We mould housings and small gear drives for appliance brands, and have press time free from next spring.
We want our own camera-guided robot vacuum cleaner, for household chains whose customers have hard floors and low rugs.

1. Volume: 50,000 a year. Parts and assembly should stay under 65 euros, and each new tool must earn its place.
2. Means: we have a toolroom, injection presses with overmoulding, die casting, machining, stamping and assembly lines. Nearby suppliers cover castings, springs, headed and sintered parts, tube work, rubber, foam, circuit boards and motors.
3. Size: it must pass under furniture 85 mm above the floor and between chair legs 370 mm apart. Soft sweeping parts may reach further. Mass up to 3.5 kg.
4. Suction 2,500 Pa, at a rated power of 32 W.
5. Two hours of normal cleaning from our stock battery pack: 14.8 V, 3,200 mAh, 69 x 37 x 37 mm.
6. It drives at 0.25 m/s, turns on the spot and crosses door sills of 10 mm.
7. In a square room corner it leaves no more than 30 mm unswept.
8. It holds 350 ml of dust, 0.15 kg, and is emptied without tools. The user can see how full it is.
9. It uses our spare-part filter, 87 x 53 x 10 mm.
10. It stops at stairs, and feels a touch anywhere on its front half.
11. It fits our existing dock: two sprung contacts 77 mm apart, 42 mm behind the robot's front edge, working 8 to 12 mm above the floor. The dock gives 19 V and 0.6 A; a full charge may take 8 hours.
12. Everything that gathers hair, and the filter, comes out without tools.
13. Indoor use. It must pass IEC 60335-2-2, and the battery IEC 62133-2.

The designer's answer:

**Low furniture against door sills**

With dust aboard I count on 3.15 kg, or 31 N. Low furniture asks for small wheels and sills ask for large ones, so I settle the wheels first.

The body is round, 330 mm across, with the drive wheels on its diameter, so it turns inside its own outline. A square front of that width would sweep corners better, but its own corners would swing out to 165 × √2 = 233 mm, and it could not turn between chair legs. The round body leaves 68 mm of a room corner untouched. Two side brushes make that up: hubs 138 mm from the centre, with bristle tips on a radius of 73 mm, reach 211 mm, almost straight toward the corner, which leaves about 23 mm.

The tyres are 71 mm. Above them I need 2.3 mm of air and 1.7 mm of lid, which gives a height of 75 mm. An 80 mm tyre built the same way comes to 84 mm, and leaves 1 mm under the furniture.

On a 10 mm sill the tyre's contact lies 44° from the vertical. Each wheel carries about 13.5 N, so climbing slowly takes 13.5 × 35.5 × sin 44° = 0.33 N m. A brushed 3 W motor at 4,650 rpm gives 6.2 mN m. Four spur stages make 62:1, and at 90% each they leave 0.25 N m continuous at 75 rpm, or 0.28 m/s. I allow 0.4 N m for short peaks and limit the motor to 0.5 A. The last fine gear sees about 12 N at its teeth at rated torque: 12 / (3.8 × 0.5 × 0.33) = 19 MPa, and 31 MPa at the peak. At the 1.8 mm width of the faster gears it would be 40 MPa at rated torque, too much for acetal in long service, so this one is 3.8 mm wide.

The gear case is also the suspension arm. A vertical slide would need guides beside the tyre, where dirt collects; an arm needs one 3 mm pin. The axle lies 56 mm behind the pin and can drop 25 mm. A long tension spring pulls with 0.4 N/mm × 31 mm = 12 N on a 43 mm lever, which is 9 N at the tyre. That is less than the wheel's load, so on flat floor the arm rests on its upper stop and the ride height stays fixed. At full drop only about 3.5 N remains.

**One joint in the airway**

The bin takes the rear bay, with the blower inside it. A blower in the chassis would leave more room for dust, but would need a second air joint to the bin. Here only the dirty duct crosses, through one foam gasket, and four sprung contacts feed the blower. It is a bought brushless unit of 20 W and 2,500 Pa. A curved partition keeps it apart from the dust, and the filter lies flat above the dust, under a lid.

The bin slides out rearward when a thumb latch is pressed. Its front inlet cover is a door that opens 90°, so the dirt falls out without the filter being touched. A rubber flap closes the inlet when the air stops.

The roller is 155 mm long and 43.2 mm across, and fits between the wheel wells with its own gear case beside it. It carries rubber blades and bristle rows. An 8 W brushed motor at 8,000 rpm through 7.3:1 gives 1,100 rpm and about 0.05 N m, just what I allow for a rug. Ball bearings stand at both ends. Each side brush has a 1 W motor through 31:1, which gives 160 rpm and 0.04 N m against the 0.03 N m that I allow.

**Weight ahead of the axle**

Bin and blower hang behind the axle. With a full bin the centre of mass would lie only about 3 mm ahead of it, and the nose would lift at a brisk start. A rear roller would take room from the bin and carry weight that the tyres need for grip. I put a steel block of 25 x 25 x 30 mm on each side of the caster instead. The two weigh 288 g and move the centre of mass forward by 0.288 × 122 / 3.15 = 11 mm. I estimate 14 mm ahead of the axle with a full bin, still to be weighed. The caster then bears 31 × 14 / 114 = 4 N. It is dead mass, but sawn bar is cheap and the 3.5 kg limit allows it.

**Keeping 65 euros in sight**

At 50,000 a year the plastic pieces are injection moulded. The cost aim decides the drives: brushed motors everywhere but the blower, and shared gears. One cluster gear serves eight places, one motor pinion five, and the wide cluster three. The arm cases are mirror images and need two sets of moulds; whether the second earns its place stays open until it is priced.

Chassis and top shell are flame-rated PC-ABS, since they surround battery and electronics. The lid is PC and most inner housings ABS. Latch, caster fork and most loose gears are acetal, because they slide. The bin is smoked PC, so the dust shows. Axles, caster stem and hinge pins are cold headed, and seals are die-cut.

Moulding asks for draft, and for openings whose edges lean 3° where the mould halves shut on each other; that saves slides. Where the top shell meets the chassis and the lid, one round fit locates them, and a slot with 0.6 mm of float each way takes up the shrinkage.

**Sensing, wiring and assembly**

The bumper covers the front half, travels 3.3 mm on a leaf spring and works a switch at each shoulder. Seven infrared sensors look through its window, and three sensors watch for stairs.

The main board lies over the battery, with sockets round its edges. With every load at its limit the pack gives 5.4 A, behind an 8 A protection board and 10 A plugs. The leads to the arms have slack loops. The camera's flat cable and two leads have loops long enough to plug in with the top shell held 100 mm above its seat.

The chassis takes pads, caster, switches and weights, then the wheel arms. Each arm's pin slides into two saddles and a belly cover shuts it in. Roller unit, side gearboxes and boards follow from above. The top shell closes with eight screws from below; the bumper hangs on it, and eight more screws hold its lower strip. Battery, roller, guard and side brushes go in from below. To replace an arm, the top shell must come off.

**Check against the brief**

- Cost: not costed; parts, assembly and every mould have to be priced against the 65 euros before release.
- Size: met, 75 mm high (limit 85) and 330 mm wide (limit 370). Mass: met, 3.0 kg (limit 3.5).
- Suction: the blower is rated at 2,500 Pa, which leaves nothing for leaks and filter. How much stronger it must be has to be worked out; at the floor it is to be tested.
- Power: to be tested. The motor labels add up to 36 W, for the brushed ones at the shaft, so 32 W holds only if they are not all fully loaded. The controller needs a limit on the total, which isn't in the model yet.
- Two hours: the pack's 47 Wh allow 23.7 W. I estimate 19 W on average, to be tested. At a steady 32 W it lasts 1.5 hours.
- Speed: met by calculation, 0.28 m/s. Turning on the spot: met.
- Sills: to be tested. The 0.33 N m lies above the continuous torque and only within the short peak of 0.4, and a slow climb needs a friction near 1, so tread blocks and momentum must help. The 20 mm caster roller cannot roll up a 10 mm edge; its domed fork has to ride over. The side brushes' arms, 1.9 mm above the floor, may strike the edge too. The tyre needs a grippier compound, and fork and arms need slopes that ride over 10 mm.
- Corners: met, 23 mm.
- Dust: I estimate 400 ml, to be measured; the inlet's hood and flap take part of it, and whether 350 remain has to be worked out. Emptying and visibility: met.
- Filter: met. A foam frame is glued into the filter's seat in the bin top, and the stock filter squeezes it from 3 to 2.1 mm, so it seals as it comes; a frame glued round the filter would have to be supplied with each spare. Whether the foam survives repeated filter changes is to be tested.
- Touch: to be tested. A blow on the flank moves a switch lever 1.3 mm, and the slowest switch trips at 1.0 mm.
- Stairs: to be tested. All three sensors lie ahead of the axle, so the robot may reverse only over floor it has just crossed.
- Dock: met, with pads of 21 x 17 mm at 10.4 mm height, 77 mm apart and 42 mm behind the front edge. Charging takes 3.2 / 0.5 = 6.4 hours plus the final taper, to be tested.
- Cleaning: missed in part. Guard, roller, side brushes, caster and filter come out by hand, but the drive wheels, whose axles can also wind up hair, do not. Each is pressed on its axle between gear case and well, so freeing it by hand would take a new arm and a new well: would the buyer accept drive wheels that only a workshop can take out?
- Standards: to be tested. Battery cover and switch panel are plain ABS, and may have to change to the chassis's PC-ABS.

Other weak spots are the low tyre force at full drop, which calls for a softer spring with more stretch, and the roots of the chassis's ribs and bosses, many of which are still sharp; where a radius fits between their close neighbours has to be worked out.

The model below has no drive wheels that come out by hand. I hold its release until the buyer has answered about the wheels.

design.py (build123d, millimetres) builds the pieces and their assembly, and ends with product, the parts list, where each made piece names the folder of its shop programs. Its other words: bodies: what moves as one, the first standing still; joins: how the copies of a body hold; joints: a tree, each at 0 in the pose drawn; stops: copies that meet at the end of a range; couples: gears, screws, belts and cables; followers: pushed along until they touch; rolls: how it runs on the floor; springs: their two ends; cables: drawn only; order: each copy with the way it comes from, and how far; show: about six seconds of the product at work; along: threaded on before the wire is fixed; bends: pressed aside as the other moves; limbs: a latch, tab or flap that bends as part of its piece; yearly: how many are made in a year; spec: the ratings, loads, sizes and flows of such a product; drives: what moves each axis; tools: tool points with their payload. Part 1 of 4:

FILE: design.py
"""Camera-guided round robot vacuum with two sprung drive wheels, a roller, two side brushes and a blower in its bin."""

from functools import cache
from math import acos, atan2, cos, degrees, dist, pi, radians, sin, sqrt, tan

from build123d import *


# +y is the front, +x the robot's right; copy 1 of a pair is the right one.
SIDES = (1, -1)
DRAFT, TALL, SHUT = 1, 0.6, 3  # degrees: usual, on tall walls, and on edges where the halves of a mould shut on each other
WALL, FLANGE = 3, 2.5
CORNER = 1  # radius between thin walls, inside
FLOAT = 0.6  # each way in a slot, for the scatter of shrinkage between two mouldings
PILOT = {2: 1.6, 2.2: 1.8, 2.6: 2.1, 3.5: 2.8}
CLEAR = {2.2: 2.5, 2.6: 2.9, 3.5: 4}

# Body
BUMPER_R, SHELL_R, SKIRT_R, NOSE_R, GROOVE_R, LID_R = 165, 161, 156, 150, 153, 147.3
BELLY, HEIGHT = 10, 75
SPLIT, DECK = 24, 71.5  # chassis to top shell, and top shell to lid
FLOOR, CEILING = BELLY + WALL, DECK - WALL
FLAT_R, RIM_Z = 135, 19  # the belly is flat to here, and rises to the rim
RISE = (RIM_Z - BELLY) / (SHELL_R - FLAT_R)
RAMP_AT, RAMP_SLOPE = (0, -28), 0.2
REAR_START = ((155.5, -12), (170, -21.5))
WELLS = ((60.5, 118), (66, 35.3), (143.4, -28.3), (116, -87))
WELL_D, WELL_TOP, WELL_HOLE = 10, 56.5, 3.4
RIBS = (((49.5, 15), (49.5, 68), 36), ((49.5, 35.3), (60, 35.3), 35), ((49.5, 83), (49.5, 109), 36), ((49.5, 106), (58, 112.5), 35), ((20, 108), (49.5, 108), 34))  # ends and top
BELLY_LABEL = (-50, 50, 29, 39)
WEIGHT_AT, WEIGHT_BAR, WEIGHT_Z = (39.5, 122), 25, (22, 52)  # a steel block each side of the caster offsets the bin and its blower
BEZEL_FLANGE = 1.5
LID_PEGS, LID_PEG_D = ((60, 50), (85, -60)), 3

# Camera and keys
BEZEL_AT, BEZEL_D, SCOOP_D = (0, 26.5), 76, 64
LENS_AT, LENS_D = (0, 3.2, 63), 10.6
LENS_TILT = 35
CAMERA_SCREWS, CAMERA_SEAT = ((17, 0), (-17, 0)), 61.5
KEYS_AT, KEYS_SIZE, KEYS_FLOOR = (0, 96.5), (51, 26.6), 72.6
KEY_D, KEY_PITCH, KEY_TRAVEL, LAMP_AT = 15, 24, 0.3, (0, 91)
KEY_BOARD_Z, KEY_BOARD_SCREW, KEY_HIGH = 63.4, 32, 4.3  # the key switch is a PTS645, 4.3 high
PCB = 1.6

# Bumper
BUMPER_END = ((155.5, -4.3), (170, -10.8))
BUMPER_FOOT, BUMPER_WALL, BUMPER_TRAVEL, BUMPER_HOOK = 21.3, 2.8, 3.3, -3.6
BUMPER_SWAY = 0.5  # degrees about its nose, when it is struck on one side
STRIP_R, STRIP_SCREW_R, STRIP_ANGLES = 154, 161.5, (2.2, 27.4, 52.2, 82.2)
WINDOW_Z, WINDOW_ARC, WINDOW_WALL = (45, 65), (35, 145), 1.6
EYE_ANGLES, EYE_SCREW_R, EYE_Z = range(42, 139, 16), 141.5, 59  # obstacle sensors
LEVER_AT, LEVER_L, LEVER_ANGLE, LEVER_SWING = (-5.3, 0.35), 12.8, 16.5, 15  # a microswitch trips 11 degrees into its lever's swing
# The bumper's switches lie on its shoulders: a square hit moves each lever 1.9, a hit on the flank 1.3; they trip at 0.7, and their springs centre the bumper
BUMP_SWITCH_ANGLES, BUMP_SWITCH_R, BUMP_LEVER_L = (31.5, 148.5), 156.6, 16
LEAF_AT, LEAF_T, LEAF_HIGH, LEAF_R, LEAF_ROOT, LEAF_ARM, LEAF_ANGLE = (0, 150, 38.5), 0.4, 8, 2.4, 8, 38, 8
LEAF_SCREW, LEAF_PEG = -9, -14.5  # behind the leaf
CLIFF_R, CLIFFS, CLIFF_EAR, CLIFF_SEAT = 151.7, ((90, 16.5), (15, 13.5), (165, 13.5)), (17.5, 0), 31

# Gears; teeth and pins are greased for life
PRESSURE, ADDENDUM, BACKLASH, SHIFT = radians(20), 0.9, 0.2, 0.3
FINE, COARSE = 0.5, 0.8
PINION_Z, CLUSTER_Z, OUTPUT_Z, IDLER_Z, BRUSH_Z = 12, 35, 30, 28, 44
FACE, LEVEL, PINION_L = 1.8, 2.1, 4.2  # face width of the fast wheels, the step from one stage to the next, and a cluster's pinion
FINAL_FACE, IDLER_FACE, BRUSH_FACE, OUTPUT_FACE = 3.8, 3, 3, 3.9  # the final cluster's wheel bears 19 MPa at a drive wheel's rated torque, 31 at its peak
FINE_STAGE, COARSE_STAGE = FINE * (PINION_Z + CLUSTER_Z) / 2, COARSE * (PINION_Z + OUTPUT_Z) / 2
CASE_WALL, PIN_D, EAR_T, MOTOR_PAD, LEAD_IN = 2, 2, 1.8, 2, 0.3
GATE_AT, GATE_POCKET = (2.8, 0), (2, 0.6)  # on a cluster gear
PINION_W, SHAFT_FLAT = 2.4, 0.7  # the flat of a motor's shaft lies this far from its axis
GEAR_PIN, DRIVE_PIN, HINGE_PIN = 14, 12, 29
ARM_PIN_FEET, SIDE_PIN_FOOT, DRIVE_PIN_FOOT = (1.6, 1, -1), -1.2, -0.6  # each pin stands 3 deep or more in its case
IDLER_BUSH = (4, 5)
CLUSTER_ROOM, OUTPUT_ROOM, MOTOR_ROOM = 9.7, 13.1, 11

# Drive wheels. The arm's own frame: x forward from the axle, y up, z outward from its inner face.
TYRE_D, TYRE_W, TRACK, TREADS, RIM_D = 71, 18, 221, 24, 61
AXLE_Z, ARM_X = TYRE_D / 2, 120.3
BUSH_D, AXLE_D, AXLE_TIP = 4, 3.95, 3.4  # the knurl on the tip passes through the bushes
TYRE_ROOM, MUDGUARD = 2.3, (37.3, 38.9, -8, 45)  # over the tread; radii and angles of the guard ahead of it
ARM_SLOPE, ARM_SEAM, ARM_INSIDE, ARM_DROP = 11, 12.7, 14.7, 25
PIVOT, HOOK, SPRING_PLANE = (56, -14.5), (55, 28.5), 6.8
PIVOT_D, PIVOT_SPAN, PIVOT_LAND = 3, (-14, 7), (-7, 2.8)  # the barrel, and the parallel part of its bore
SPRING_POST, SPRING_D, ARM_WIRE = (ARM_X + SPRING_PLANE, -33, 55), 6.5, 0.8
WHEEL_HOLE = ((99.3, -39, CORNER), (120.8, -39, CORNER), (120.8, -19), (138, -19, CORNER), (138, 36.5), (99.3, 36.5))
MODULE = ((74, 23.4, 8), (99.3, 23.4), (99.3, 36.5), (141, 36.5), (137.2, 51.5), (128.5, 71.8), (122, 71.8), (118, 68.5), (74, 68.5, 8))
MODULE_SCREWS, MODULE_SEAT = ((92, 64), (125, 67.5), (136, 41), (80.4, 30.4)), 17
MODULE_GAP = 0.5  # the seam round a module cover, which takes the stub of its gate
WHEEL_WELL_TOP, WHEEL_WELL_FRONT, HOOD = 50.5, 27.5, (99.2, 120.5, -39.1, 26.8)  # the chassis's well, and the room in the top shell's hood over it
PIVOT_Y, PIVOT_Z, PIVOT_SEATS, PIVOT_ENTRY = PIVOT[0], AXLE_Z + PIVOT[1], (104.3, 129.3), 2.6  # an arm's pin slides this far forward into its saddles
PIVOT_BACK = 5.7  # the cover's pillars reach this far behind the pin, which a sill drives against them
DROP_SWITCH, DROP_PRELOAD = (110, 48.3, 20.5), 3  # degrees by which the raised arm presses the lever

# Side brushes
BRUSH_AT, BRUSH_R, BRUSH_TURN, HUB_D, HUB_ARM, HUB_TAB, HUB_Z = (102, 93), 73, 127.5, 22, 29, 15.5, (2.2, 6.2)
BRISTLE_DROOP, BRISTLE_Z, BRISTLE_T, BRISTLE_BUTT = 12, 3.7, 1.6, 6  # a bundle leaves its arm 12 degrees downward; free, its tip would lie 6 below the floor
POD_Z, POD_R, POD_SHIFT = 6.8, 26, 10
RIDGE_Z, RIDGE, HUB_SLIT = 9, 0.25, 1  # the detent that keeps a hub on its square, and the slits that let its socket spring
SIDE_CASE_Z, SIDE_SEAM, SIDE_INSIDE, SIDE_TURNS = 26.5, 10.1, 12.1, (200, -20)
SIDE_MOTOR, SIDE_EARS, SIDE_NOSE = (17, 0), ((0, -17.5), (33, 15), (33, -15)), 15
SIDE_SWELL = 0.09  # each stage is moulded this much short, and the PA6 case swells to size in room air

# Caster
CASTER_AT, CASTER_WELL, CASTER_D, CASTER_W, TRAIL = (0, 121), 46, 20, 21, 7
CASTER_ROOF, CASTER_SOCKET, STEM_D, STEM_GROOVE, GRIP_WIRE = 31, 52, 5, 4.1, 0.5
STEM_BOSS, SOCKET_MOUTH, THRUST_D = 9.6, 0.9, 7.5  # the bosses round the stem, the depth of the socket's cones, and the fork's land under the chassis

# Roller
ROLLER_AT, ROLLER_D, ROLLER_L, CORE_D, GROOVE_FLOOR = (-2.5, -17, 20), 43.2, 155, 21, 7.7  # the floor bends the tufts by 0.8 to 1.6, and the blades by up to 0.7
GUARD, GUARD_Z, MOUTH = (-94.4, 83.2, -49.3, 8.7), 4.8, (-77.4, 72.4, -36.8, 1.4)
TAB_REACH, GUARD_RAMP = 2.8, 3  # the front tabs lie 2.4 over the chassis
GUARD_BARB, GUARD_LOOP = 1.5, 22  # reach of a latch's barb behind the guard, and the top of its U-spring
GUARD_RIB = 1.2  # thickness of the ribs that close the ends of the suction chamber
GUARD_SCREWS = tuple((x, -41.4) for x in (-68.5, -24.5, 20, 64))
WIRE_X, WIRE_Y, WIRE_D, LATCH_X, TAB_X = (-27.5, 22.5), (-38.4, 4.2), 1, (-45, 41), (-45, 45)
TUNNEL_R, TUNNEL_WALL, TUNNEL_X = 23, 2.2, (-80.8, 75.8)
HOUSING_SCREWS, HOUSING_SEAT = ((-75, 16), (25, 16), (90, -43)), 20
DUCT, DUCT_Y, GASKET_T = (-12, 68, 27, 41), -51.1, 3
DRIVE_X, DRIVE_SLOPE, DRIVE_SEAM, DRIVE_INSIDE = 83.5, 47, 8.6, 10.6
DRIVE_MOUNTS = ((-12, 26), (29.5, 4.5))

# Battery, charging and boards
BATTERY_COVER, BATTERY_SCREWS, COVER_T, COVER_TABS = (49.3, 53, 104.5), ((24.6, 98),), 2.4, (-24, 24)
BATTERY, BATTERY_BAY, BAY_ROOF = (69, 37, 37), (-35.4, 35.4, 55.3, 94.1), 50
LEAD_WAY, BATTERY_SOCKET = (30, 45, 62, 86), (39.8, 74)  # beside the battery
PAD_AT, PAD_SIZE, PAD_T, PAD_TAB, PLINTH, PLINTH_Z = (38.5, 123), (21, 17), 0.4, 6, (52.8, 110.5, 135.3), 10.8
BOARD_Z, BOARD_SIZE, BOARD_SCREWS = WELL_TOP, (61, 48, 134), ((14, 116), (28, 72))
POWER_PLUGS = (24, 51, 38, 66)  # the deck is open over the tall plugs of battery and main switch
VISION_AT, VISION_SIZE, VISION_Z = (-18, 36), (56, 26), 20
SPEAKER_AT, SPEAKER_D, SPEAKER_Z = (119.6, -53.8), 23, 14
PANEL_ANGLE, PANEL_R, PANEL_Z, PANEL_SIZE, ROCKER_X, JACK_X = -24, 153.3, 37, (44, 26), -8, 12.5

# Bin
BIN_SIDE, BIN_R, BIN_TOP, BIN_WALL, BIN_LEDGE = ((99.3, -56.5), (101, -92), (122, -121)), 160.8, 66, 2.2, 2.5
BAY_FRONT, BIN_FRONT = -52.7, BIN_SIDE[0][1]
SILL_TOP = 20  # the chassis's wall across the front of the bay
BIN_POSTS, BIN_POST_TOP = ((94, -67.5), (106.5, -110.5), (39.5, -148)), 63.4
PARTITION = ((-30, -57), (-19, -72), (-15.6, -92), (-20, -116), (-20, -BIN_R))
PARTITION_RIBS = ((-25.5, -63), (-17.8, -79), (-15.8, -93), (-18.3, -107), (-20, -121))
BASIN, BASIN_Z = (84, -61, -124, -131), 57  # half width, front, rear corners and rear point
FINGER_WELL, LID_TAB = (-98.4, -86, -103, -81), (-89, -83, -99.5, -84.5)
DOORWAY, DOOR, DOOR_T, DOOR_SEAL = (-17, 85.5, 17.5, 56), (-76, 90, 13.9, 62), 1.8, 2  # in x and z; the inlet cover is the door by which the bin is emptied
DOOR_Y, DOOR_SWING, DOOR_HINGE = BIN_FRONT + 0.7 * DOOR_SEAL, 90, (-53.9, 11.5)
KNUCKLE_X, KNUCKLE_R, LUG_X, DOOR_PIN = (51.5, 65.5), 2.3, (65.8, 71.8), 16
KNUCKLE_ROOM = 0.7  # ahead of the door's hinge, so that the bin goes past home and its hooks rise
JAMB_Y, CATCH_Z, CATCH_BARB = -65, (45, 51), 0.9
SILL_RIBS, SILL_PITCH, BIN_PIP = 10, 9.9, (0, -101)
HOOD_L, FLAP_T, FLAP_LAND, FLAP_SWING = 17, 0.5, 3.4, 70
SEAL, SEAL_GAP, FILTER_SEAL_Z = 3, 2.1, 55.5  # square foam seals, and the gap that squeezes them by 30%
FILTER_AT, FILTER_SIZE, FILTER_Z = (33.5, -93), (87, 53), 46.5
FAN_AT, FAN_D, FAN_Z, FAN_INLET = (-59, -96), 72, (36, 55), 28
MOUNT_BORE, LATCH_SPRING_D, LATCH_WIRE = 55.6, 9, 0.7
CONTACT_AT = (-85, 30)  # x and z
LATCH_W, LATCH_Y, LATCH_POST, LATCH_ROOF, LATCH_PAD, LATCH_TRAVEL = 37, -138.4, (0, -148.5), 26, 48, 3
HOOK_X, HOOK_W, HOOK_Y = 12, 9.8, (LATCH_Y - 3.15, LATCH_Y - 0.25)
GRILLE_Z, GRILLE_X, GRILLE_SLOT = range(33, 59, 5), (32, 100), (14, 2.4)


# ---------------------------------------------------------------- sketches


def polar(r, angle, about=(0, 0)):
    return about[0] + r * cos(radians(angle)), about[1] + r * sin(radians(angle))


def both(*places):
    """Each place and its mirror image across the robot's centre line."""
    return [(side * x, y) for x, y in places for side in SIDES]


def outline(*corners):
    """A closed outline through (x, y) corners; (x, y, r) is a rounded corner."""
    face = Face(Wire.make_polygon([c[:2] for c in corners]))
    for x, y, r in (c for c in corners if len(c) > 2 and c[2]):
        face = face.fillet_2d(r, [face.vertices().sort_by_distance((x, y, 0))[0]])
    return face if face.normal_at().Z > 0 else -face


def rect(x0, x1, y0, y1, r=0):
    return outline((x0, y0, r), (x1, y0, r), (x1, y1, r), (x0, y1, r))


def centred(w, h, at=(0, 0), r=0, turn=0):
    return Location((*at, 0), turn) * rect(-w / 2, w / 2, -h / 2, h / 2, r)


def disc(d, at=(0, 0)):
    return Pos(*at) * Face(Wire.make_circle(d / 2))


def oblong(length, width, at=(0, 0), turn=0):
    with BuildSketch(mode=Mode.PRIVATE) as sketch:
        SlotOverall(length, width)
    return Location((*at, 0), turn) * sketch.face()


def bar(a, b, width):
    """A straight strip from a to b."""
    return centred(dist(a, b), width, ((a[0] + b[0]) / 2, (a[1] + b[1]) / 2), turn=heading(a, b))


def heading(a, b):
    return degrees(atan2(b[1] - a[1], b[0] - a[0]))


def slotted(d, at, toward):
    """A hole of diameter d that floats on the line to the round one which locates the piece."""
    return disc(d, at) if at == toward else oblong(d + 2 * FLOAT, d, at, heading(at, toward))


def hexagon(flats):
    return outline(*[polar(flats / 2 / cos(radians(30)), a) for a in range(0, 360, 60)])


def gear(module, teeth, shift):
    """Involute teeth of 20 degrees with backlash; the first tooth points along +x."""
    pitch = module * teeth / 2
    base, tip, root = pitch * cos(PRESSURE), pitch + module * (ADDENDUM + shift), pitch - module * (1.25 - shift)

    def half(r):
        roll = acos(min(base / r, 1))
        return degrees((pi / 2 + 2 * shift * tan(PRESSURE) - BACKLASH / 2) / teeth + tan(PRESSURE) - PRESSURE - tan(roll) + roll)

    flank, edges = [root, pitch + module * shift * 0.6, tip], []
    for k in range(teeth):
        a = 360 * k / teeth
        up, down = [polar(r, a - half(r)) for r in flank], [polar(r, a + half(r)) for r in flank[::-1]]
        edges += [Edge.make_three_point_arc(*up), Edge.make_line(up[2], down[0]), Edge.make_three_point_arc(*down),
                  Edge.make_line(down[2], polar(root, a + 360 / teeth - half(root)))]
    return Face(Wire(edges))


# ---------------------------------------------------------------- solids and features


def prism(face, z0, z1, draft=0, on=Plane.XY):
    """The sketch lies at z0 and is drawn to z1; a positive draft narrows it on the way."""
    solid = Solid.extrude(Pos(0, 0, z0) * face, (0, 0, z1 - z0))
    if draft:
        walls = [f for f in solid.faces() if abs(f.normal_at().Z) < 0.5]
        solid = solid.draft(walls, Plane((0, 0, z0), z_dir=(0, 0, z1 - z0)), draft)
    return on.location * solid


def peg(d, z0, z1, at=(0, 0), draft=0, on=Plane.XY):
    """A cylinder of diameter d at z0, or with draft a cone that narrows toward z1."""
    foot, h = Plane((*at, z0), z_dir=(0, 0, z1 - z0)), abs(z1 - z0)
    return on.location * (Solid.make_cone(d / 2, d / 2 - h * tan(radians(draft)), h, foot) if draft else Solid.make_cylinder(d / 2, h, foot))


def spun(*profile, at=(0, 0), arc=(-90, 270), on=Plane.XY):
    """An (r, z) profile revolved about the upright through at."""
    return on.location * Pos(*at) * Rot(0, 0, arc[0]) * Solid.revolve(Plane.XZ.location * outline(*profile), arc[1] - arc[0], Axis.Z)


def block(x0, x1, y0, y1, z0, z1):
    return prism(rect(x0, x1, y0, y1), z0, z1)


def level(shape, z):
    """The edges that lie at the height z."""
    return shape.edges().filter_by_position(Axis.Z, z - 0.001, z + 0.001).filter_by(lambda edge: edge.bounding_box().size.Z < 0.01)


def kinks(core):
    """The edges where two faces meet at a sharp angle."""
    normals = {}
    for face in core.faces():
        for edge in face.edges():
            normals.setdefault(edge, []).append(face.normal_at(edge @ 0.5))
    return ShapeList(edge for edge, pair in normals.items() if pair[0].get_angle(pair[-1]) > 60)


def rounded(core, z, r=CORNER):
    """A core whose end at z leaves a radius between floor and walls."""
    return core.fillet(r, level(core, z))


def rooted(part, z, *solids, r=CORNER):
    """Walls, ribs or bosses with a radius at their root on the floor z."""
    join(*solids)
    fillet(level(Compound(part.edges(Select.NEW)), z), r)


def blended(part, solid):
    """A wall or a duct with a radius all round where it meets the piece."""
    join(solid)
    fillet(part.edges(Select.NEW), CORNER)


def lean(height, draft=DRAFT):
    return abs(height) * tan(radians(draft))


def join(*solids):
    add(list(solids))


def remove(*solids):
    add(list(solids), mode=Mode.SUBTRACT)


def keep(solid):
    add(solid, mode=Mode.INTERSECT)


def pad(face, z0, z1, draft=0, on=Plane.XY):
    join(prism(face, z0, z1, draft, on))


def pocket(face, z0, z1, draft=0, on=Plane.XY):
    remove(prism(face, z0, z1, draft, on))


def bosses(places, d, z0, z1, draft=DRAFT, on=Plane.XY):
    """Round bosses from z0, with diameter d at their free end z1."""
    join(*[peg(d, z1, z0, at, -draft, on) for at in places])


def holes(places, d, z0, z1, draft=0, on=Plane.XY):
    remove(*[peg(d, z0, z1, at, draft, on) for at in places])


def pilots(places, size, z0, z1, on=Plane.XY):
    """Cored holes for thread-forming screws, with a lead-in at the mouth z0."""
    r, way, taper = PILOT[size] / 2, 1 if z1 > z0 else -1, max(lean(z1 - z0, TALL), 0.15) * (abs(z1 - z0) > 7)
    remove(*[spun((0, z0), (r + 0.3, z0), (r + taper / 3, z0 + 0.3 * way), (r - taper * 2 / 3, z1), (0, z1), at=at, on=on) for at in places])


def seat(d, z0, z1):
    """A seat for a bush or a bearing: a lead-in from the mouth z0, then parallel down to the shoulder z1."""
    grip = z1 - 2.8 * (1 if z1 > z0 else -1)
    remove(spun((0, z0), (d / 2 + 0.2, z0), (d / 2, grip), (d / 2, z1), (0, z1)))


def bore(d, z0, z1):
    """A through bore with a lead-in at both ends."""
    r = d / 2
    remove(spun((0, z0), (r + LEAD_IN, z0), (r, z0 + LEAD_IN), (r, z1 - LEAD_IN), (r + LEAD_IN, z1), (0, z1)))


def fused(*solids):
    return solids[0].fuse(*solids[1:]).clean() if len(solids) > 1 else solids[0]


def along(slope, s, t=0):
    """The point s along a gear train of that slope, and t to its left."""
    return polar(t, slope + 90, polar(s, slope))


def apex(a, ra, b, rb):
    """The point at ra from a and rb from b, on the left of a to b."""
    span = dist(a, b)
    return polar(ra, heading(a, b) + degrees(acos((ra * ra + span * span - rb * rb) / (2 * ra * span))), a)


def mesh_distance(module, teeth, shift):
    """Centre distance of two gears, from the sums of their teeth and of their shifts."""
    involute, angle = tan(PRESSURE) - PRESSURE + 2 * tan(PRESSURE) * shift / teeth, PRESSURE
    for _ in range(5):
        angle -= (tan(angle) - angle - involute) / tan(angle) ** 2
    return module * teeth / 2 * cos(PRESSURE) / cos(angle)


def phases(centres, teeth, first=0):
    """The turn of each shaft that brings its teeth into mesh. teeth: (on this shaft, on the next) for each stage."""
    turns = [first]
    for a, b, (za, zb) in zip(centres, centres[1:], teeth):
        way = heading(a, b)
        turns.append(way + 180 + 180 / zb - (turns[-1] - way) * za / zb)
    return turns


def grown(face, by):
    return Face(face.outer_wire().offset_2d(by, kind=Kind.INTERSECTION))


def sided(corners, side):
    return [(side * c[0], *c[1:]) for c in corners]


def symmetric(*corners):
    return outline(*corners, *sided(corners[::-1], -1))


def facing(angle, r=0, z=0):
    """A frame on the rim whose +y points outward."""
    return Plane((*polar(r, angle), z), x_dir=(*polar(1, angle - 90), 0), z_dir=(0, 0, 1))


def spot(frame, x, y, z=0):
    return tuple((frame * Pos(x, y, z)).position)


# ---------------------------------------------------------------- where the shafts lie

ARM_SHAFTS = [along(ARM_SLOPE, s) for s in (0, *(COARSE_STAGE + k * FINE_STAGE for k in range(4)))]
ARM_TEETH = [(OUTPUT_Z, PINION_Z), *[(CLUSTER_Z, PINION_Z)] * 3]
ARM_ROOMS = list(zip(ARM_SHAFTS, (OUTPUT_ROOM, CLUSTER_ROOM, CLUSTER_ROOM, CLUSTER_ROOM, MOTOR_ROOM + 0.8)))
ARM_EARS = [(along(ARM_SLOPE, s, t), along(ARM_SLOPE, s)) for s, t in ((11.6, 13.1), (11.6, -13.1), (43.4, -13.8))]
ARM_LEVELS = [CASE_WALL + 0.2 + z for z in (2 * LEVEL + FINAL_FACE + 0.2, 2 * LEVEL, LEVEL, 0, 0)]
ARM_MOTOR_SCREWS = [polar(8.5, ARM_SLOPE + a, ARM_SHAFTS[4]) for a in (90, -90)]
HEEL = polar(dist(PIVOT, ARM_EARS[2][0]), heading(PIVOT, ARM_EARS[2][0]) + ARM_DROP, PIVOT)  # the foremost ear at full drop

SIDE_FIRST = polar(FINE * (PINION_Z + BRUSH_Z) / 2 - SIDE_SWELL, 70)
SIDE_SHAFTS = [(0, 0), SIDE_FIRST, apex(SIDE_FIRST, FINE_STAGE - SIDE_SWELL, SIDE_MOTOR, FINE_STAGE - SIDE_SWELL), SIDE_MOTOR]
SIDE_TEETH = [(BRUSH_Z, PINION_Z), *[(CLUSTER_Z, PINION_Z)] * 2]
SIDE_ROOMS = list(zip(SIDE_SHAFTS, (12, CLUSTER_ROOM, CLUSTER_ROOM, MOTOR_ROOM)))
SIDE_LEVELS = [CASE_WALL + 0.1 + z for z in (0, 0, LEVEL, PINION_L + FACE)]
SIDE_WEBS = list(zip(SIDE_EARS, ((0, 0), SIDE_MOTOR, SIDE_MOTOR)))
SIDE_MOTOR_SCREWS = [polar(8.5, a, SIDE_MOTOR) for a in (0, 180)]
SIDE_FRAMES = [Location((side * BRUSH_AT[0], BRUSH_AT[1], SIDE_CASE_Z), (0, 0, turn)) for side, turn in zip(SIDES, SIDE_TURNS)]

IDLER_STAGE = COARSE_STAGE + mesh_distance(FINE, CLUSTER_Z + IDLER_Z, -SHIFT)
DRIVE_SHAFTS = [along(DRIVE_SLOPE, s) for s in (0, COARSE_STAGE, IDLER_STAGE, IDLER_STAGE + mesh_distance(FINE, IDLER_Z + PINION_Z, SHIFT))]
DRIVE_LEVELS = [CASE_WALL + 0.3 + z for z in (FINAL_FACE + 0.3, 0, FINAL_FACE - IDLER_FACE, FINAL_FACE - IDLER_FACE + 0.3)]
DRIVE_TEETH = [(OUTPUT_Z, PINION_Z), (CLUSTER_Z, IDLER_Z), (IDLER_Z, PINION_Z)]
DRIVE_ROOMS = list(zip(DRIVE_SHAFTS, (OUTPUT_ROOM, CLUSTER_ROOM, 8.6, MOTOR_ROOM)))
DRIVE_EARS = [(along(DRIVE_SLOPE, s, t), along(DRIVE_SLOPE, s)) for s, t in ((11.6, 13.1), (11.6, -13.1), (33.5, 13))]
DRIVE_MOTOR_SCREWS = [polar(8, DRIVE_SLOPE + a, DRIVE_SHAFTS[3]) for a in (90, -90)]
DRIVE_FRAME = Plane((DRIVE_X, *ROLLER_AT[1:]), x_dir=(0, 1, 0), z_dir=(1, 0, 0)).location

PANEL_FRAME = Plane((*polar(PANEL_R, PANEL_ANGLE), PANEL_Z), x_dir=(*polar(1, PANEL_ANGLE + 90), 0), z_dir=(*polar(1, PANEL_ANGLE), 0)).location
CLIFF_FRAMES = [facing(angle, CLIFF_R).rotated((0, 0, 180 * (angle > 90))) for angle, _ in CLIFFS]
BUMP_FRAMES = [facing(angle, BUMP_SWITCH_R, SPLIT) for angle in BUMP_SWITCH_ANGLES]
STRIP_SCREWS = both(*[polar(STRIP_SCREW_R, a) for a in STRIP_ANGLES])
SWITCH_PEGS = ((3.25, -5), (-3.25, -5))
DROP_HOLES = [(DROP_SWITCH[0] + u, DROP_SWITCH[1] + v) for u, v in SWITCH_PEGS]  # a peg and a screw
VISION_SCREWS = [(VISION_AT[0] + side * (VISION_SIZE[0] / 2 - 3.5), VISION_AT[1]) for side in SIDES]
CONTACT_PEGS = [(CONTACT_AT[0] + side * 7.5, BAY_FRONT + 1.5) for side in SIDES]
ACROSS = Plane.XZ  # sketches of x and z; its own z runs toward the rear


# ---------------------------------------------------------------- chassis and its covers


def rear_half(inset=0):
    (x0, y0), (x1, y1) = REAR_START
    return symmetric((x0 - inset * 0.3, y0 - inset), (x1, y1 - inset * 1.2), (x1, -x1))


def bin_outline(out=0, front=BIN_FRONT):
    """The bin in plan, its sides moved out by out; the round back is cut by the rim."""
    (x0, _), (x1, y1), (x2, y2) = BIN_SIDE
    return symmetric((x0 + out, front), (x1 + out, y1 + out * 0.3), (x2 + out * 1.25, y2), (x2 + out * 1.25, -175))


def pod(side, inset):
    """The round seat of a side brush; it leans toward the rim."""
    rings = ((0, 12, POD_Z), (3.5, 17, POD_Z + 0.7), (7, 22, POD_Z + 1.9), (POD_SHIFT, POD_R, BELLY + 0.5), (POD_SHIFT, POD_R + 0.5, SPLIT - 1))
    hub = (side * BRUSH_AT[0], BRUSH_AT[1])
    return Solid.make_loft([Wire.make_circle(r - inset * min(1, 0.4 + 0.2 * k), Plane((*polar(shift, heading(hub, (0, 0)), hub), z + inset * 0.95)))
                            for k, (shift, r, z) in enumerate(rings)], ruled=True)


@cache
def hull(inset=0):
    """The underside: flat belly, rising rim, front ramp, brush seats and the plinth of the pads. With inset, the room inside it."""
    top = SPLIT + 1

    def dish(r):
        edge = r - inset
        return spun((0, BELLY + inset), (FLAT_R - inset * 0.2, BELLY + inset), (edge - 0.15, BELLY + inset + RISE * (edge - FLAT_R), inset / 2), (edge, top), (0, top))

    start, limit = FLAT_R - inset * 0.1, heading((0, 0), BRUSH_AT)
    ramp = spun((start - 10, BELLY + inset - 10 * RAMP_SLOPE), (start + 55, BELLY + inset + 55 * RAMP_SLOPE), (start + 55, 0), (start - 10, 0), at=RAMP_AT, arc=(20, 160))
    ramp &= prism(outline((0, 0), polar(300, limit), polar(300, 180 - limit)), -1, top)
    rear = dish(SHELL_R) & prism(rear_half(inset), top, 0, DRAFT)
    half, y0, y1 = PLINTH
    plinth = prism(rect(inset - half, half - inset, y0 + inset, y1 - inset, 3.5 - inset), PLINTH_Z + inset, SPLIT - 2, -8)
    return fused(dish(NOSE_R) - ramp, rear, plinth, *[pod(side, inset) for side in SIDES])


@cache
def chassis_envelope():
    towers = [prism(centred(28, 10.6, r=2), SPLIT, foot, DRAFT, frame) for frame, (_, foot) in zip(CLIFF_FRAMES, CLIFFS)]
    return fused(hull() & block(-200, 200, -200, 200, 0, SPLIT), peg(2 * SKIRT_R, SPLIT - FLANGE, HEIGHT), *towers)


def battery_hatch(gap=0):
    half, y0, y1 = BATTERY_COVER
    return (rect(-half - gap, half + gap, y0 - gap, y1 + 5) & disc(2 * (y1 - RAMP_AT[1] + gap), RAMP_AT)).faces()[0]


def wheel_well(side, foot, out=0):
    """Open toward the arm's motor, where the ends of its walls lean back."""
    plan = outline(*sided(WHEEL_HOLE, side))
    return prism(grown(plan, out) if out else plan, foot, WHEEL_WELL_TOP, TALL) & prism(rect(-150, 150, -50, WHEEL_WELL_FRONT), WHEEL_WELL_TOP, 0, -SHUT)


def on_floor(wall, top):
    """A wall of the chassis with a radius at its root; the foot that carries this is sunk in the floor."""
    z, box = FLOOR - 0.05, wall.bounding_box()
    with BuildPart(mode=Mode.PRIVATE) as part:
        join(spun((0, 5), (200, 5), (200, z + RISE * (200 - FLAT_R)), (FLAT_R, z), (0, z), arc=(90, 450)))
        blended(part, wall)
        keep(block(box.min.X - 2, box.max.X + 2, box.min.Y - 2, box.max.Y + 2, 5.5, top))
    return part.part


def speaker_slits():
    ring = disc(22, SPEAKER_AT) - disc(19.6, SPEAKER_AT) - [bar(SPEAKER_AT, polar(12, a, SPEAKER_AT), 2) for a in (90, 210, 330)]
    return [prism(f, BELLY - 1, SPEAKER_Z + 0.1) for f in ring.faces()]


@cache
def chassis_hollows():
    """All that is cored into the chassis from below."""
    y, back = BATTERY_COVER[1] - 0.2, BATTERY_BAY[2] + 1
    tab_way = outline((y, BELLY), (back, BELLY), (back, 16.5), (y + lean(16.5 - FLOOR, SHUT), 16.5), (y, FLOOR))
    cores = [prism(bin_outline(0.7, BAY_FRONT), BELLY - 1, CONTACT_AT[1] - 3, TALL),
             prism(grown(rect(*GUARD), 0.4), BELLY - 1, FLOOR),
             block(GUARD[1], 96.7, -31, -3, BELLY - 1, FLOOR + CORNER),
             prism(battery_hatch(0.2), BELLY - 1, BELLY + COVER_T),
             *[rounded(prism(rect(*room, 1.5), BELLY + 1, BAY_ROOF, TALL), BAY_ROOF) for room in (BATTERY_BAY, LEAD_WAY)],
             *[prism(tab_way, x - 5.3, x + 5.3, on=Plane.YZ) for x in COVER_TABS],
             spun((0, 5), (CASTER_WELL / 2 + 0.2, 5), (CASTER_WELL / 2 - 0.3, CASTER_ROOF, 3), (0, CASTER_ROOF), at=CASTER_AT),
             *[rounded(peg(WELL_D + 0.2, BELLY - 1, WELL_TOP - WALL, at, TALL), WELL_TOP - WALL) for at in both(*WELLS)],
             *[prism(centred(24.8, 7.6, r=1), BELLY, SPLIT, DRAFT, frame) for frame in CLIFF_FRAMES],
             prism(rect(*BELLY_LABEL, 1), BELLY - 1, BELLY + 0.3)]
    for side in SIDES:
        cores += [prism(rect(*sorted((side * (KNUCKLE_X[0] - 0.9), side * (LUG_X[1] + 0.9))), BAY_FRONT - 1, DOOR_HINGE[0] + KNUCKLE_R + KNUCKLE_ROOM), BELLY - 1, DOOR[2] + 0.6, DRAFT),
                  prism(outline(*sided(MODULE, side)), 5, MODULE_SEAT, TALL), prism(outline(*sided(WHEEL_HOLE, side)), 5, MODULE_SEAT + 2.2, TALL),
                  prism(outline(*sided(((98, 23.4), (137.8, 23.4), (137.8, 38), (98, 38)), side)), 5, MODULE_SEAT, TALL), wheel_well(side, 5)]
    return cores


def pivot_room(side):
    """Under the saddles that take a wheel arm's pin from above, from the front and at its ends."""
    start = ARM_X + PIVOT_SPAN[0] - 3.9
    return prism(rect(*sorted((side * start, side * (start + HINGE_PIN + 0.4))), PIVOT_Y - 5, PIVOT_Y + PIVOT_D / 2 + 0.02), PIVOT_Z + PIVOT_D / 2 + 0.02, MODULE_SEAT - 1, -TALL)


def contact_post(front, back):
    return prism(rect(CONTACT_AT[0] - 11.4, CONTACT_AT[0] + 11.4, back, front), SILL_TOP - 1, CONTACT_AT[1] - 3, SHUT)


def latch_window(x):
    return prism(centred(20, 8, (x, BAY_FRONT + 1.5)), FLOOR, SPLIT, -SHUT)


def make_chassis():
    with BuildPart() as part:
        pad(disc(2 * BUMPER_R), 5, SPLIT)
        remove(hull(WALL))
        # walls round the bin bay, the wheel modules, the battery and the caster
        join(on_floor(prism(bin_outline(3.4, GUARD[2] - 0.2) & rect(-150, 150, -120, BAY_FRONT - 0.1), 5.5, 40, TALL), SPLIT),
             prism(rect(-102.7, 102.7, BAY_FRONT - 1, GUARD[2] - 0.4), FLOOR - 0.5, SILL_TOP, TALL),
             contact_post(GUARD[2] - 0.5, BAY_FRONT - 1))
        for side in SIDES:
            join(on_floor(wheel_well(side, 5.5, 2.9), HEIGHT))
            join(*[prism(grown(outline(*sided(shape, side)), 2.3), 5.5, MODULE_SEAT + 2.2, TALL) for shape in (MODULE, WHEEL_HOLE)],
                 prism(bar(*sided(((137.4, -18), WELLS[2]), side), 4.2), WHEEL_WELL_TOP, 5.5, -TALL))
        join(prism(battery_hatch(2.4), FLOOR - 1, BELLY + COVER_T + 2),
             *[prism(grown(rect(*room, 1.5), 2.4), FLOOR, BAY_ROOF + 2.2, TALL) for room in (BATTERY_BAY, LEAD_WAY)],
             spun((0, 6), (CASTER_WELL / 2 + 2.5, 6), (CASTER_WELL / 2 + 2, CASTER_ROOF + WALL, 5), (0, CASTER_ROOF + WALL), at=CASTER_AT),
             *[prism(centred(28.6, 11.2, r=2), SPLIT, 5.5, -DRAFT, frame) for frame in CLIFF_FRAMES])
        # screw wells, bosses and posts
        bosses(both(*WELLS), WELL_D + 4.6, 5.5, WELL_TOP, TALL)
        for at in both(WELLS[2]):
            pad(slotted(WELL_D, at, WELLS[2]), WELL_TOP + 1.8, WELL_TOP - 1, -DRAFT)
        bosses(both(WEIGHT_AT), 7.4, FLOOR - 1, WEIGHT_Z[0])
        for x, y in both(WEIGHT_AT):
            join(*[prism(centred(14, 2, (x, y + way * 7)), WEIGHT_Z[0], FLOOR - 1, -DRAFT) for way in SIDES],
                 prism(centred(14, 2.2, (x, y + WEIGHT_BAR / 2 + 1.5)), FLOOR - 1, 34, TALL))
        bosses([CASTER_AT], STEM_BOSS, CASTER_ROOF + 1, CASTER_SOCKET)
        bosses(both(BRUSH_AT), 15.6, POD_Z + 1, SIDE_CASE_Z - SIDE_NOSE + 4)
        side_screws = [spot(frame, *ear)[:2] for frame in SIDE_FRAMES for ear in SIDE_EARS]
        bosses(side_screws, 5.6, 5.5, SIDE_CASE_Z)
        bosses(both(*MODULE_SCREWS), 4.8, MODULE_SEAT + 1, MODULE_SEAT + 5)
        bosses(both(*BATTERY_SCREWS), 5.4, FLOOR, 20)
        bosses(HOUSING_SCREWS, 5.8, FLOOR - 1, HOUSING_SEAT)
        bosses(VISION_SCREWS, 5, FLOOR - 1, VISION_Z)
        bosses(both(BOARD_SCREWS[0]), 5, CASTER_ROOF + 1, BOARD_Z, TALL)
        bosses(both(BOARD_SCREWS[1]), 5, BAY_ROOF + 1, BOARD_Z)
        cliff_screws = [spot(frame.location, *CLIFF_EAR)[:2] for frame in CLIFF_FRAMES]
        bosses(cliff_screws, 4.6, SPLIT - 1, CLIFF_SEAT)
        spring_posts = both(SPRING_POST[:2])
        bosses(spring_posts, 8.4, FLOOR - 1, SPRING_POST[2], TALL)
        join(*[prism(bar(at, (side * (WHEEL_HOLE[1][0] + 1), at[1]), 8.2), WHEEL_WELL_TOP, FLOOR - 1, -TALL) for side, at in zip(SIDES, spring_posts)])
        leaf_screw, leaf_peg = (0, LEAF_AT[1] + LEAF_SCREW), (0, LEAF_AT[1] + LEAF_PEG)
        bosses([leaf_screw], 6, CASTER_ROOF + 0.5, LEAF_AT[2])
        join(prism(centred(3, 6, (0, leaf_peg[1] + 1)), CASTER_ROOF + 1, LEAF_AT[2], DRAFT), peg(2, LEAF_AT[2] - 1, LEAF_AT[2] + 1.5, leaf_peg))
        # ribs under the main board, on the floor, behind the switch panel and round the speaker
        join(*[prism(bar((x0, y), (x1, y), 2.2), FLOOR - 1, BOARD_Z, TALL) for y in (LEAD_WAY[2] + 6, LEAD_WAY[3] - 3) for x0, x1 in ((LEAD_WAY[1] + 1, 52), (BATTERY_BAY[0] - 1, -52))],
             *[prism(bar(*sided(ends, side), 2.2), 8, top, TALL) for side in SIDES for *ends, top in RIBS],
             *[prism(centred(2.4, 7, (x, PANEL_R - 3.4)), 5.5, PANEL_Z + 8, TALL, facing(PANEL_ANGLE)) for x in (-23, 23)],
             peg(SPEAKER_D + 3.6, FLOOR - 1, SPEAKER_Z + 2.8, SPEAKER_AT),
             *[peg(2, SPLIT - 1, SPLIT + 5, at, on=facing(a, BUMP_SWITCH_R)) for a in BUMP_SWITCH_ANGLES for at in SWITCH_PEGS],
             *[peg(1.7, CONTACT_AT[1] - 4, CONTACT_AT[1], at) for at in CONTACT_PEGS])
        # webs close the slits beside the battery's bay, which would need fins of steel
        pad(centred(22, 4, (0, BATTERY_BAY[3] + 3)), FLOOR - 1, CASTER_ROOF - 1, TALL)
        for y0, y1 in ((LEAD_WAY[2], LEAD_WAY[2] + 6), (LEAD_WAY[3] - 3, LEAD_WAY[3])):
            pad(rect(LEAD_WAY[1] + 1, RIBS[0][0][0], y0, y1), FLOOR - 1, RIBS[0][2] - 1, TALL)
        keep(chassis_envelope())
        for core in chassis_hollows():
            remove(core)
        # windows for the arms, the guard's latches, the cover's tabs, the battery's socket and the pads' tabs
        window = ((100.5, 35), (132, 35), (132, PIVOT_Y), (127.6, PIVOT_Y), (127.6, 61.5), (106, 61.5), (106, PIVOT_Y), (100.5, PIVOT_Y))
        remove(*[prism(outline(*sided(window, side)), MODULE_SEAT - 1, SPLIT) for side in SIDES],
               *map(latch_window, LATCH_X),
               *[block(x - 5.3, x + 5.3, BATTERY_COVER[1] - 3.2, BATTERY_COVER[1] + 0.1, FLOOR, 16.5) for x in COVER_TABS],
               prism(centred(7.1, 11.1, BATTERY_SOCKET), BAY_ROOF - 1, BOARD_Z),
               *[prism(centred(1.6, PAD_TAB + 0.4, (x + side * (PAD_OUT - 0.1), y)), PLINTH_Z - 1, SPLIT) for x, y in both(PAD_AT) for side in SIDES],
               peg(SPEAKER_D, SPEAKER_Z, SPLIT, SPEAKER_AT), *speaker_slits())
        y0, y1 = PIVOT_Y - 1, PIVOT_Y + 4.2
        for side in SIDES:  # saddles for the arms' pins
            for plan in (((100.3, y0), (105.9, y0), (105.9, y1), (100.3, y1)), ((127.7, y0), (133.5, y0), (133.5, y1 - 2.6), (131, y1), (127.7, y1))):
                pad(outline(*sided(plan, side)), MODULE_SEAT, PIVOT_Z + 4, TALL)
            remove(pivot_room(side))
        for at in both(WELLS[2]):  # the right ring locates the top shell, and the left one, a slot, clocks it
            ring_bore = slotted(6.8, at, WELLS[2])
            remove(prism(ring_bore, WELL_TOP, WELL_TOP + 2), prism(ring_bore, WELL_TOP + 1.3, WELL_TOP + 2, -45))
        holes(both(*WELLS), WELL_HOLE, WELL_TOP - 4, WELL_TOP + 1)
        socket = STEM_D / 2 + 0.125  # both mouths are coned, to close the caster's grip ring on its way in and out
        remove(spun((0, CASTER_ROOF), (socket + 0.5, CASTER_ROOF), (socket + lean(CASTER_SOCKET - CASTER_ROOF, 0.5), CASTER_ROOF + SOCKET_MOUTH),
                    (socket, CASTER_SOCKET - SOCKET_MOUTH), (socket + 0.5, CASTER_SOCKET), (0, CASTER_SOCKET), at=CASTER_AT))
        holes(both(BRUSH_AT), 12.2, 5, SPLIT, -TALL)
        holes(spring_posts, 3.6, SPRING_POST[2], FLOOR + 2.2, 0.55)
        pilots(side_screws, 2.6, SIDE_CASE_Z, 16.5)
        pilots(both(*MODULE_SCREWS), 2.2, MODULE_SEAT, SPLIT + 1)
        pilots(both(*BATTERY_SCREWS), 2.2, BELLY + COVER_T, 18.8)
        pilots(HOUSING_SCREWS, 2.6, HOUSING_SEAT, FLOOR)
        pilots(both(WEIGHT_AT), 3.5, WEIGHT_Z[0], FLOOR + 0.3)
        pilots(VISION_SCREWS, 2.2, VISION_Z, FLOOR)
        pilots(both(BOARD_SCREWS[0]), 2.2, BOARD_Z, CASTER_ROOF + 4.5)
        pilots(both(BOARD_SCREWS[1]), 2.2, BOARD_Z, BAY_ROOF + 1)
        pilots(cliff_screws, 2.2, CLIFF_SEAT, SPLIT - 0.5)
        pilots([leaf_screw], 2.2, LEAF_AT[2], CASTER_ROOF + 0.9)
    return part.part


def module_cover(side):
    """Closes the belly ahead of a wheel, shuts the arm's pin in the chassis's saddles, and carries the lower stop and the drop switch."""
    plan, screws = grown(outline(*sided(MODULE, side)), -MODULE_GAP), sided(MODULE_SCREWS, side)
    r = PIVOT_D / 2 + 0.02
    with BuildPart() as part:
        pad(plan, 5, MODULE_SEAT - 0.1)
        remove(hull(WALL))
        bosses(screws, 6.6, 5.5, MODULE_SEAT, TALL)
        for x in PIVOT_SEATS:  # pillars under and behind the pin
            pad(rect(side * x - 1.3, side * x + 1.3, PIVOT_Y - PIVOT_BACK - 0.1, PIVOT_Y + r - 0.2), PIVOT_Z - r, 5.5, -TALL)
            pad(rect(side * x - 1.2, side * x + 1.2, PIVOT_Y - PIVOT_BACK, PIVOT_Y - r), PIVOT_Z + 1.3, PIVOT_Z - r - 0.5, -TALL)
        fillet(level(part, PIVOT_Z - r).filter_by(Axis.X).filter_by_position(Axis.Y, PIVOT_Y - PIVOT_D, PIVOT_Y), CORNER)
        pad(centred(TYRE_W + 0.6, 1.4, (side * TRACK / 2, 38.2)), 26.7, 5.5, -TALL)  # front wall of the wheel's well
        pad(centred(6, 2.8, (side * (ARM_X + 6), HEEL[0])), 5.5, AXLE_Z + HEEL[1] - 2.7, TALL)  # stop
        x, y_switch, z_switch = DROP_SWITCH
        switch_peg, switch_screw = sided(DROP_HOLES, side)
        pad(centred(12, 4.8, (side * x, switch_peg[1])), 5.5, z_switch, TALL)
        join(peg(2, z_switch - 1, z_switch + 5, switch_peg))
        keep(chassis_envelope())
        pilots([switch_screw], 2, z_switch, z_switch - 5)
        holes(screws, 4.7, 5, MODULE_SEAT - 1.6, TALL)
        holes(screws, CLEAR[2.2], 5, MODULE_SEAT + 1)
    return part.part


def make_right_module_cover():
    return module_cover(1)


def make_left_module_cover():
    return module_cover(-1)

def make_nose_weight():
    """Sawn from square bar; keeps the caster loaded when the bin is full."""
    high = WEIGHT_Z[1] - WEIGHT_Z[0]
    with BuildPart() as part:
        pad(centred(WEIGHT_BAR, WEIGHT_BAR), 0, high)
        holes([(0, 0)], CLEAR[3.5], -1, high + 1)
    return part.part


def make_battery_cover():
    y = BATTERY_COVER[1]
    with BuildPart() as part:
        pad(battery_hatch(), BELLY, BELLY + COVER_T)
        holes([CASTER_AT], CASTER_WELL + 0.4, 5, 15)
        pocket(centred(64, 29, (0, 75.5), 2.5), BELLY - 1, BELLY + 0.3)  # recess for the rating label
        for x in COVER_TABS:
            pad(outline((y + 2, BELLY + 1), (y + 2, FLOOR + 1.7), (y - 2.4, FLOOR + 1.7), (y - 2.4, FLOOR + 0.2), (y, FLOOR + 0.2), (y, BELLY + 1)), x - 5, x + 5, on=Plane.YZ)
        holes(both(*BATTERY_SCREWS), 4.8, 5, BELLY + 1.3)
        holes(both(*BATTERY_SCREWS), CLEAR[2.2], 5, 15)
    return part.part


PAD_OUT, PAD_FOLD = PAD_SIZE[0] / 2 + 1.4, 3.5  # outside of a tab, and its folded length
PAD_BLANK = WALL + PAD_FOLD - 2 * PAD_T + 0.75 * pi * PAD_T  # height of a tab before it is folded


def charging_pad(folded):
    """The tabs pass through the plinth and are folded over inside."""
    (w, h), t, out = PAD_SIZE, PAD_T, PAD_OUT
    top = WALL + 2 * t
    tip = [(out, top, 2 * t), (out - PAD_FOLD, top), (out - PAD_FOLD, top - t), (out - t, top - t, t)] if folded else [(out, PAD_BLANK), (out - t, PAD_BLANK)]
    with BuildPart() as part:
        pad(centred(w, h, r=2), 0, t)
        for side in SIDES:
            pad(outline(*sided([(w / 2 - 1, 0), (out, 0, 2 * t), *tip, (out - t, t, t), (w / 2 - 1, t)], side)), -PAD_TAB / 2, PAD_TAB / 2, on=ACROSS)
    return part.part


def make_charging_pad():
    return charging_pad(True)


def make_switch_panel():
    """Recessed panel for the main switch and the charging socket."""
    w, h = PANEL_SIZE
    with BuildPart() as part:
        pad(centred(w + 9, h - 0.2, r=1), 0, 2)
        pad(symmetric((w / 2 - 0.2 + lean(h, SHUT), 0.2 - h / 2, 1), (w / 2 - 0.2, h / 2 - 0.2, 1)), 2, 9, DRAFT)
        pocket(symmetric((w / 2 - 2.3 + lean(h, SHUT), 2.2 - h / 2, 2), (w / 2 - 2.1, h / 2 - 2.2, 2)), 2, 10, -3)
        keep(peg(2 * SHELL_R - 1, -h, h, (0, -PANEL_R), on=Plane.XZ))
        pocket(centred(19.1, 12.8, (ROCKER_X, 0)), -1, 3)  # standard 19 x 13 rocker cut-out
        holes([(JACK_X, 0)], 8.2, -1, 3)  # M8 socket for a 5.5 x 2.1 barrel plug
    return part.part


# ---------------------------------------------------------------- top shell, lid, camera bezel and keys


def shell_body(inset):
    """The top shell's outside, or with inset the room in it: a drum that is wider, and rimmed, behind the bumper."""
    foot, fall = SPLIT - bool(inset), lean(DECK - SPLIT, TALL)
    drum = spun((0, foot), (SKIRT_R - inset, foot), (SKIRT_R - inset - fall, DECK - inset, inset / 2), (0, DECK - inset))
    r, top = SHELL_R - inset, DECK + 2.5 - inset
    rim = spun((GROOVE_R - 6, foot), (r, foot), (r - fall, top - 0.6, 2 - inset * 0.5), (GROOVE_R + inset * 0.7, top, 0.8 - inset * 0.1),
               (GROOVE_R - 0.3 + inset * 0.7, DECK - inset - 0.5), (GROOVE_R - 6, DECK - inset - 0.5), arc=(175, 365))
    return fused(drum, rim & prism(rear_half(inset), foot - 1, HEIGHT, TALL))


@cache
def shell_notches():
    """Openings in the shell's wall; all are open at the lower edge, and widen toward it."""
    def notch(angle, width, top, depth=8):
        return prism(centred(width, depth + 6, (0, SKIRT_R - depth / 2 + 3)), top, SPLIT - 1, -SHUT, facing(angle))

    return [*[notch(a, 14.6, EYE_Z) for a in EYE_ANGLES], *[notch(a, 43, CLIFF_SEAT + 6) for a, _ in CLIFFS[1:]],
            *[notch(a, 18, SPLIT + 6) for a in BUMP_SWITCH_ANGLES], notch(90, 104, LEAF_AT[2] + LEAF_HIGH + 5, 13),
            notch(PANEL_ANGLE, PANEL_SIZE[0], PANEL_Z + PANEL_SIZE[1] / 2, 3),
            *[prism(rect(x0, x1, BIN_FRONT, BAY_FRONT + 5), SPLIT - 1, top, TALL)
              for x0, x1, top in ((DUCT[0] - 5.5, DUCT[1] + 5.5, DUCT[3] + 5), (CONTACT_AT[0] - 12, CONTACT_AT[0] + 12, CONTACT_AT[1] + 3.2))]]


def bay_walls():
    """They stand round the bin's bay, with a radius at their root."""
    plan = bin_outline(BIN_LEDGE + 3.6, BAY_FRONT + 2.6)
    with BuildPart(mode=Mode.PRIVATE) as part:
        pad(grown(plan, 2 * CORNER), CEILING, DECK + 3)
        rooted(part, CEILING, prism(plan, SPLIT, DECK, -TALL))
    return part.part


def bin_bay():
    room = prism(bin_outline(BIN_LEDGE + 1, BAY_FRONT), SPLIT - 1, CEILING, TALL)
    return room.fillet(CORNER, room.edges().filter_by_position(Axis.Z, SPLIT, DECK))


def hood_plan(side, out):
    x0, x1, y0, y1 = HOOD
    return rect(*sorted((side * (x0 - out), side * (x1 + out))), y0 - out, y1 + out)


def wheel_hood(part, side):
    """Closes the well over a tyre. Its outer wall is the arm's upper stop, and steps up over the gear case to the mudguard."""
    foot = AXLE_Z + OUTPUT_ROOM + CASE_WALL + 0.1
    over_arm = prism(outline((5, foot - 1), (5.2, 54), (15, 54), (25.5, 64.2), (31, 64.2), (31, foot - 1)), side * (HOOD[0] - 0.3), side * (HOOD[1] + 4), on=Plane.YZ)
    over_arm &= prism(rect(*sorted((side * (HOOD[0] + 0.1), side * 150)), -50, 50), CEILING, foot - 2, -TALL)
    rooted(part, CEILING, prism(hood_plan(side, 2.2), CEILING + 1, foot, TALL))
    remove(prism(hood_plan(side, 0), CEILING, foot - 1, -TALL), over_arm)


def make_top_shell():
    eyes, key_screws = [polar(EYE_SCREW_R, a) for a in EYE_ANGLES], both((KEY_BOARD_SCREW, KEYS_AT[1]))
    with BuildPart() as part:
        join(shell_body(0))
        remove(shell_body(WALL) - bay_walls())
        remove(*shell_notches(), bin_bay())
        # ribs that hold the bumper back, and the hoods over the wheels
        for side in SIDES:
            pad(outline(*sided(((SKIRT_R - 1.5, BUMPER_HOOK), (160.6, BUMPER_HOOK), (160.6, BUMPER_HOOK + 2.4), (SKIRT_R - 1.5, BUMPER_HOOK + 2.4)), side)), SPLIT, DECK - 6, TALL)
            wheel_hood(part, side)
        for places, d, end in ((both(*WELLS), 6.6, WELL_TOP), (eyes, 5, EYE_Z), (key_screws, 5, KEY_BOARD_Z + PCB)):
            rooted(part, CEILING, *[peg(d, end, CEILING + 1, at, -DRAFT) for at in places])
        pilots(both(*WELLS), 2.6, WELL_TOP, CEILING)
        pilots(eyes, 2.2, EYE_Z, CEILING)
        pilots(key_screws, 2.2, KEY_BOARD_Z + PCB, DECK + 1)
        # openings under the lid
        for opening in (disc(SCOOP_D + 8, BEZEL_AT), centred(42, 16, (0, -4.5), 3), oblong(KEYS_SIZE[0] + 3, KEYS_SIZE[1] + 3, KEYS_AT), rect(*POWER_PLUGS, 2),
                        *[centred(HOOD[1] - HOOD[0] - 0.2, 38, at, 2) for at in both(((HOOD[0] + HOOD[1]) / 2, 0))],
                        *[centred(HOOK_W + 1, 4, at) for at in both((HOOK_X, HOOK_Y[0] + 1.95))],
                        centred(3.3, 3.3, (0, BEZEL_AT[1] + BEZEL_D / 2 + 1))):
            pocket(opening, CEILING - 0.1, DECK + 1)
        # one peg locates the lid, the one across from it clocks it in a slot, and the other two have room all round
        datum, *others, across = both(*LID_PEGS)
        for at in (datum, across):
            pocket(slotted(LID_PEG_D + 0.2, at, datum), CEILING - 0.1, DECK + 1)
        holes(others, LID_PEG_D + 0.2 + 2 * FLOAT, CEILING - 0.1, DECK + 1)
    return part.part


def key_recess(out, z0, z1):
    w, h = KEYS_SIZE
    return prism(oblong(w - 8 + out, h - 8 + out, KEYS_AT), z0, z1, -59)


def make_lid():
    keys = both((KEY_PITCH / 2, KEYS_AT[1]))
    with BuildPart() as part:
        join(spun((0, DECK), (LID_R, DECK), (LID_R - 0.1, HEIGHT, 0.8), (0, HEIGHT)))
        bosses(both(*LID_PEGS), LID_PEG_D, DECK + 0.1, CEILING + 0.3)
        pad(oblong(KEYS_SIZE[0] - 3, KEYS_SIZE[1] - 3, KEYS_AT), DECK + 0.1, KEYS_FLOOR - 1.6, 45)
        remove(key_recess(0, KEYS_FLOOR, HEIGHT + 0.5))
        for side in SIDES:  # arches over the tyres
            holes([(0, AXLE_Z)], TYRE_D + 2 * TYRE_ROOM, side * HOOD[0], side * (HOOD[1] + 0.5), on=Plane.YZ)
        holes(keys, KEY_D + 0.4, DECK - 2, HEIGHT)
        holes([LAMP_AT], 1.6, DECK - 2, HEIGHT)
        holes([BEZEL_AT], BEZEL_D + 0.3, DECK, HEIGHT + 1)
        holes([BEZEL_AT], BEZEL_D + 7.4, DECK - 1, DECK + BEZEL_FLANGE + 0.05)  # over the bezel's flange, clear of its gate
        holes([BEZEL_AT], BEZEL_D + 1.2, DECK + BEZEL_FLANGE, DECK + BEZEL_FLANGE + 0.5, 45)  # clear of the flange's root
    return part.part


LENS_FRAME = Location(LENS_AT, (-LENS_TILT, 0, 0))


def scoop(wall):
    """The funnel from the bezel's rim down to the lens seat."""
    def section(frame, r):
        return [Edge.make_three_point_arc(*[spot(frame, *polar(r, a + k)) for k in (0, 90, 180)]) for a in (-90, 90)]

    mouth = section(Pos(*BEZEL_AT, HEIGHT - 0.2 - wall * 0.8), SCOOP_D / 2 + wall * 0.6)
    throat = section(LENS_FRAME * Pos(0, 0, -wall * 0.8), LENS_D / 2 + 1.2 + wall * 0.6)
    return Solid(Shell([Face(Wire(throat)), Face(Wire(mouth)), *map(Face.make_surface_from_curves, throat, mouth)])).fix()


def make_camera_bezel():
    r = BEZEL_D / 2
    with BuildPart() as part:
        join(spun((0, HEIGHT - 2.6), (r - 2.4, HEIGHT - 2.6, CORNER / 2), (r - 2.3, DECK), (r + 3, DECK), (r + 3, DECK + BEZEL_FLANGE), (r, DECK + BEZEL_FLANGE, CORNER / 2), (r, HEIGHT), (0, HEIGHT), at=BEZEL_AT))
        rooted(part, HEIGHT - 2.6, scoop(2), r=CORNER / 2)
        bosses(CAMERA_SCREWS, 5, HEIGHT - 1, CAMERA_SEAT)
        pad(centred(3, 3, (0, BEZEL_AT[1] + r + 0.9)), DECK + 0.5, DECK - 2)  # clocking peg
        remove(scoop(0), peg(SCOOP_D + 0.6, HEIGHT - 0.3, HEIGHT + 1, BEZEL_AT))
        remove(LENS_FRAME * peg(LENS_D + 0.2, -3, 1))
        pilots(CAMERA_SCREWS, 2.2, CAMERA_SEAT, DECK + 1)
    return part.part


def make_button():
    """Rests on its key; the flange stays 0.3 clear of the lid, so that the key is never held down."""
    r = KEY_D / 2
    with BuildPart() as part:
        join(spun((0, -1.7), (1.5, -1.7), (1.6, 1.1), (r - 1.3, 1.1), (r - 1.2, -1.3), (r + 1, -1.3), (r + 1, -0.3), (r, -0.3), (r, 2.4, 0.6), (0, 2.5)))
    return part.part


def make_light_guide():
    with BuildPart() as part:
        join(spun((0, -3), (1.5, -3), (1.5, 0), (0.78, 0), (0.78, 1.6), (0, 1.6)))
    return part.part


# ---------------------------------------------------------------- bumper


def front_half():
    (x0, y0), (x1, y1) = BUMPER_END
    return symmetric((x0, y0), (x1, y1), (x1, x1))
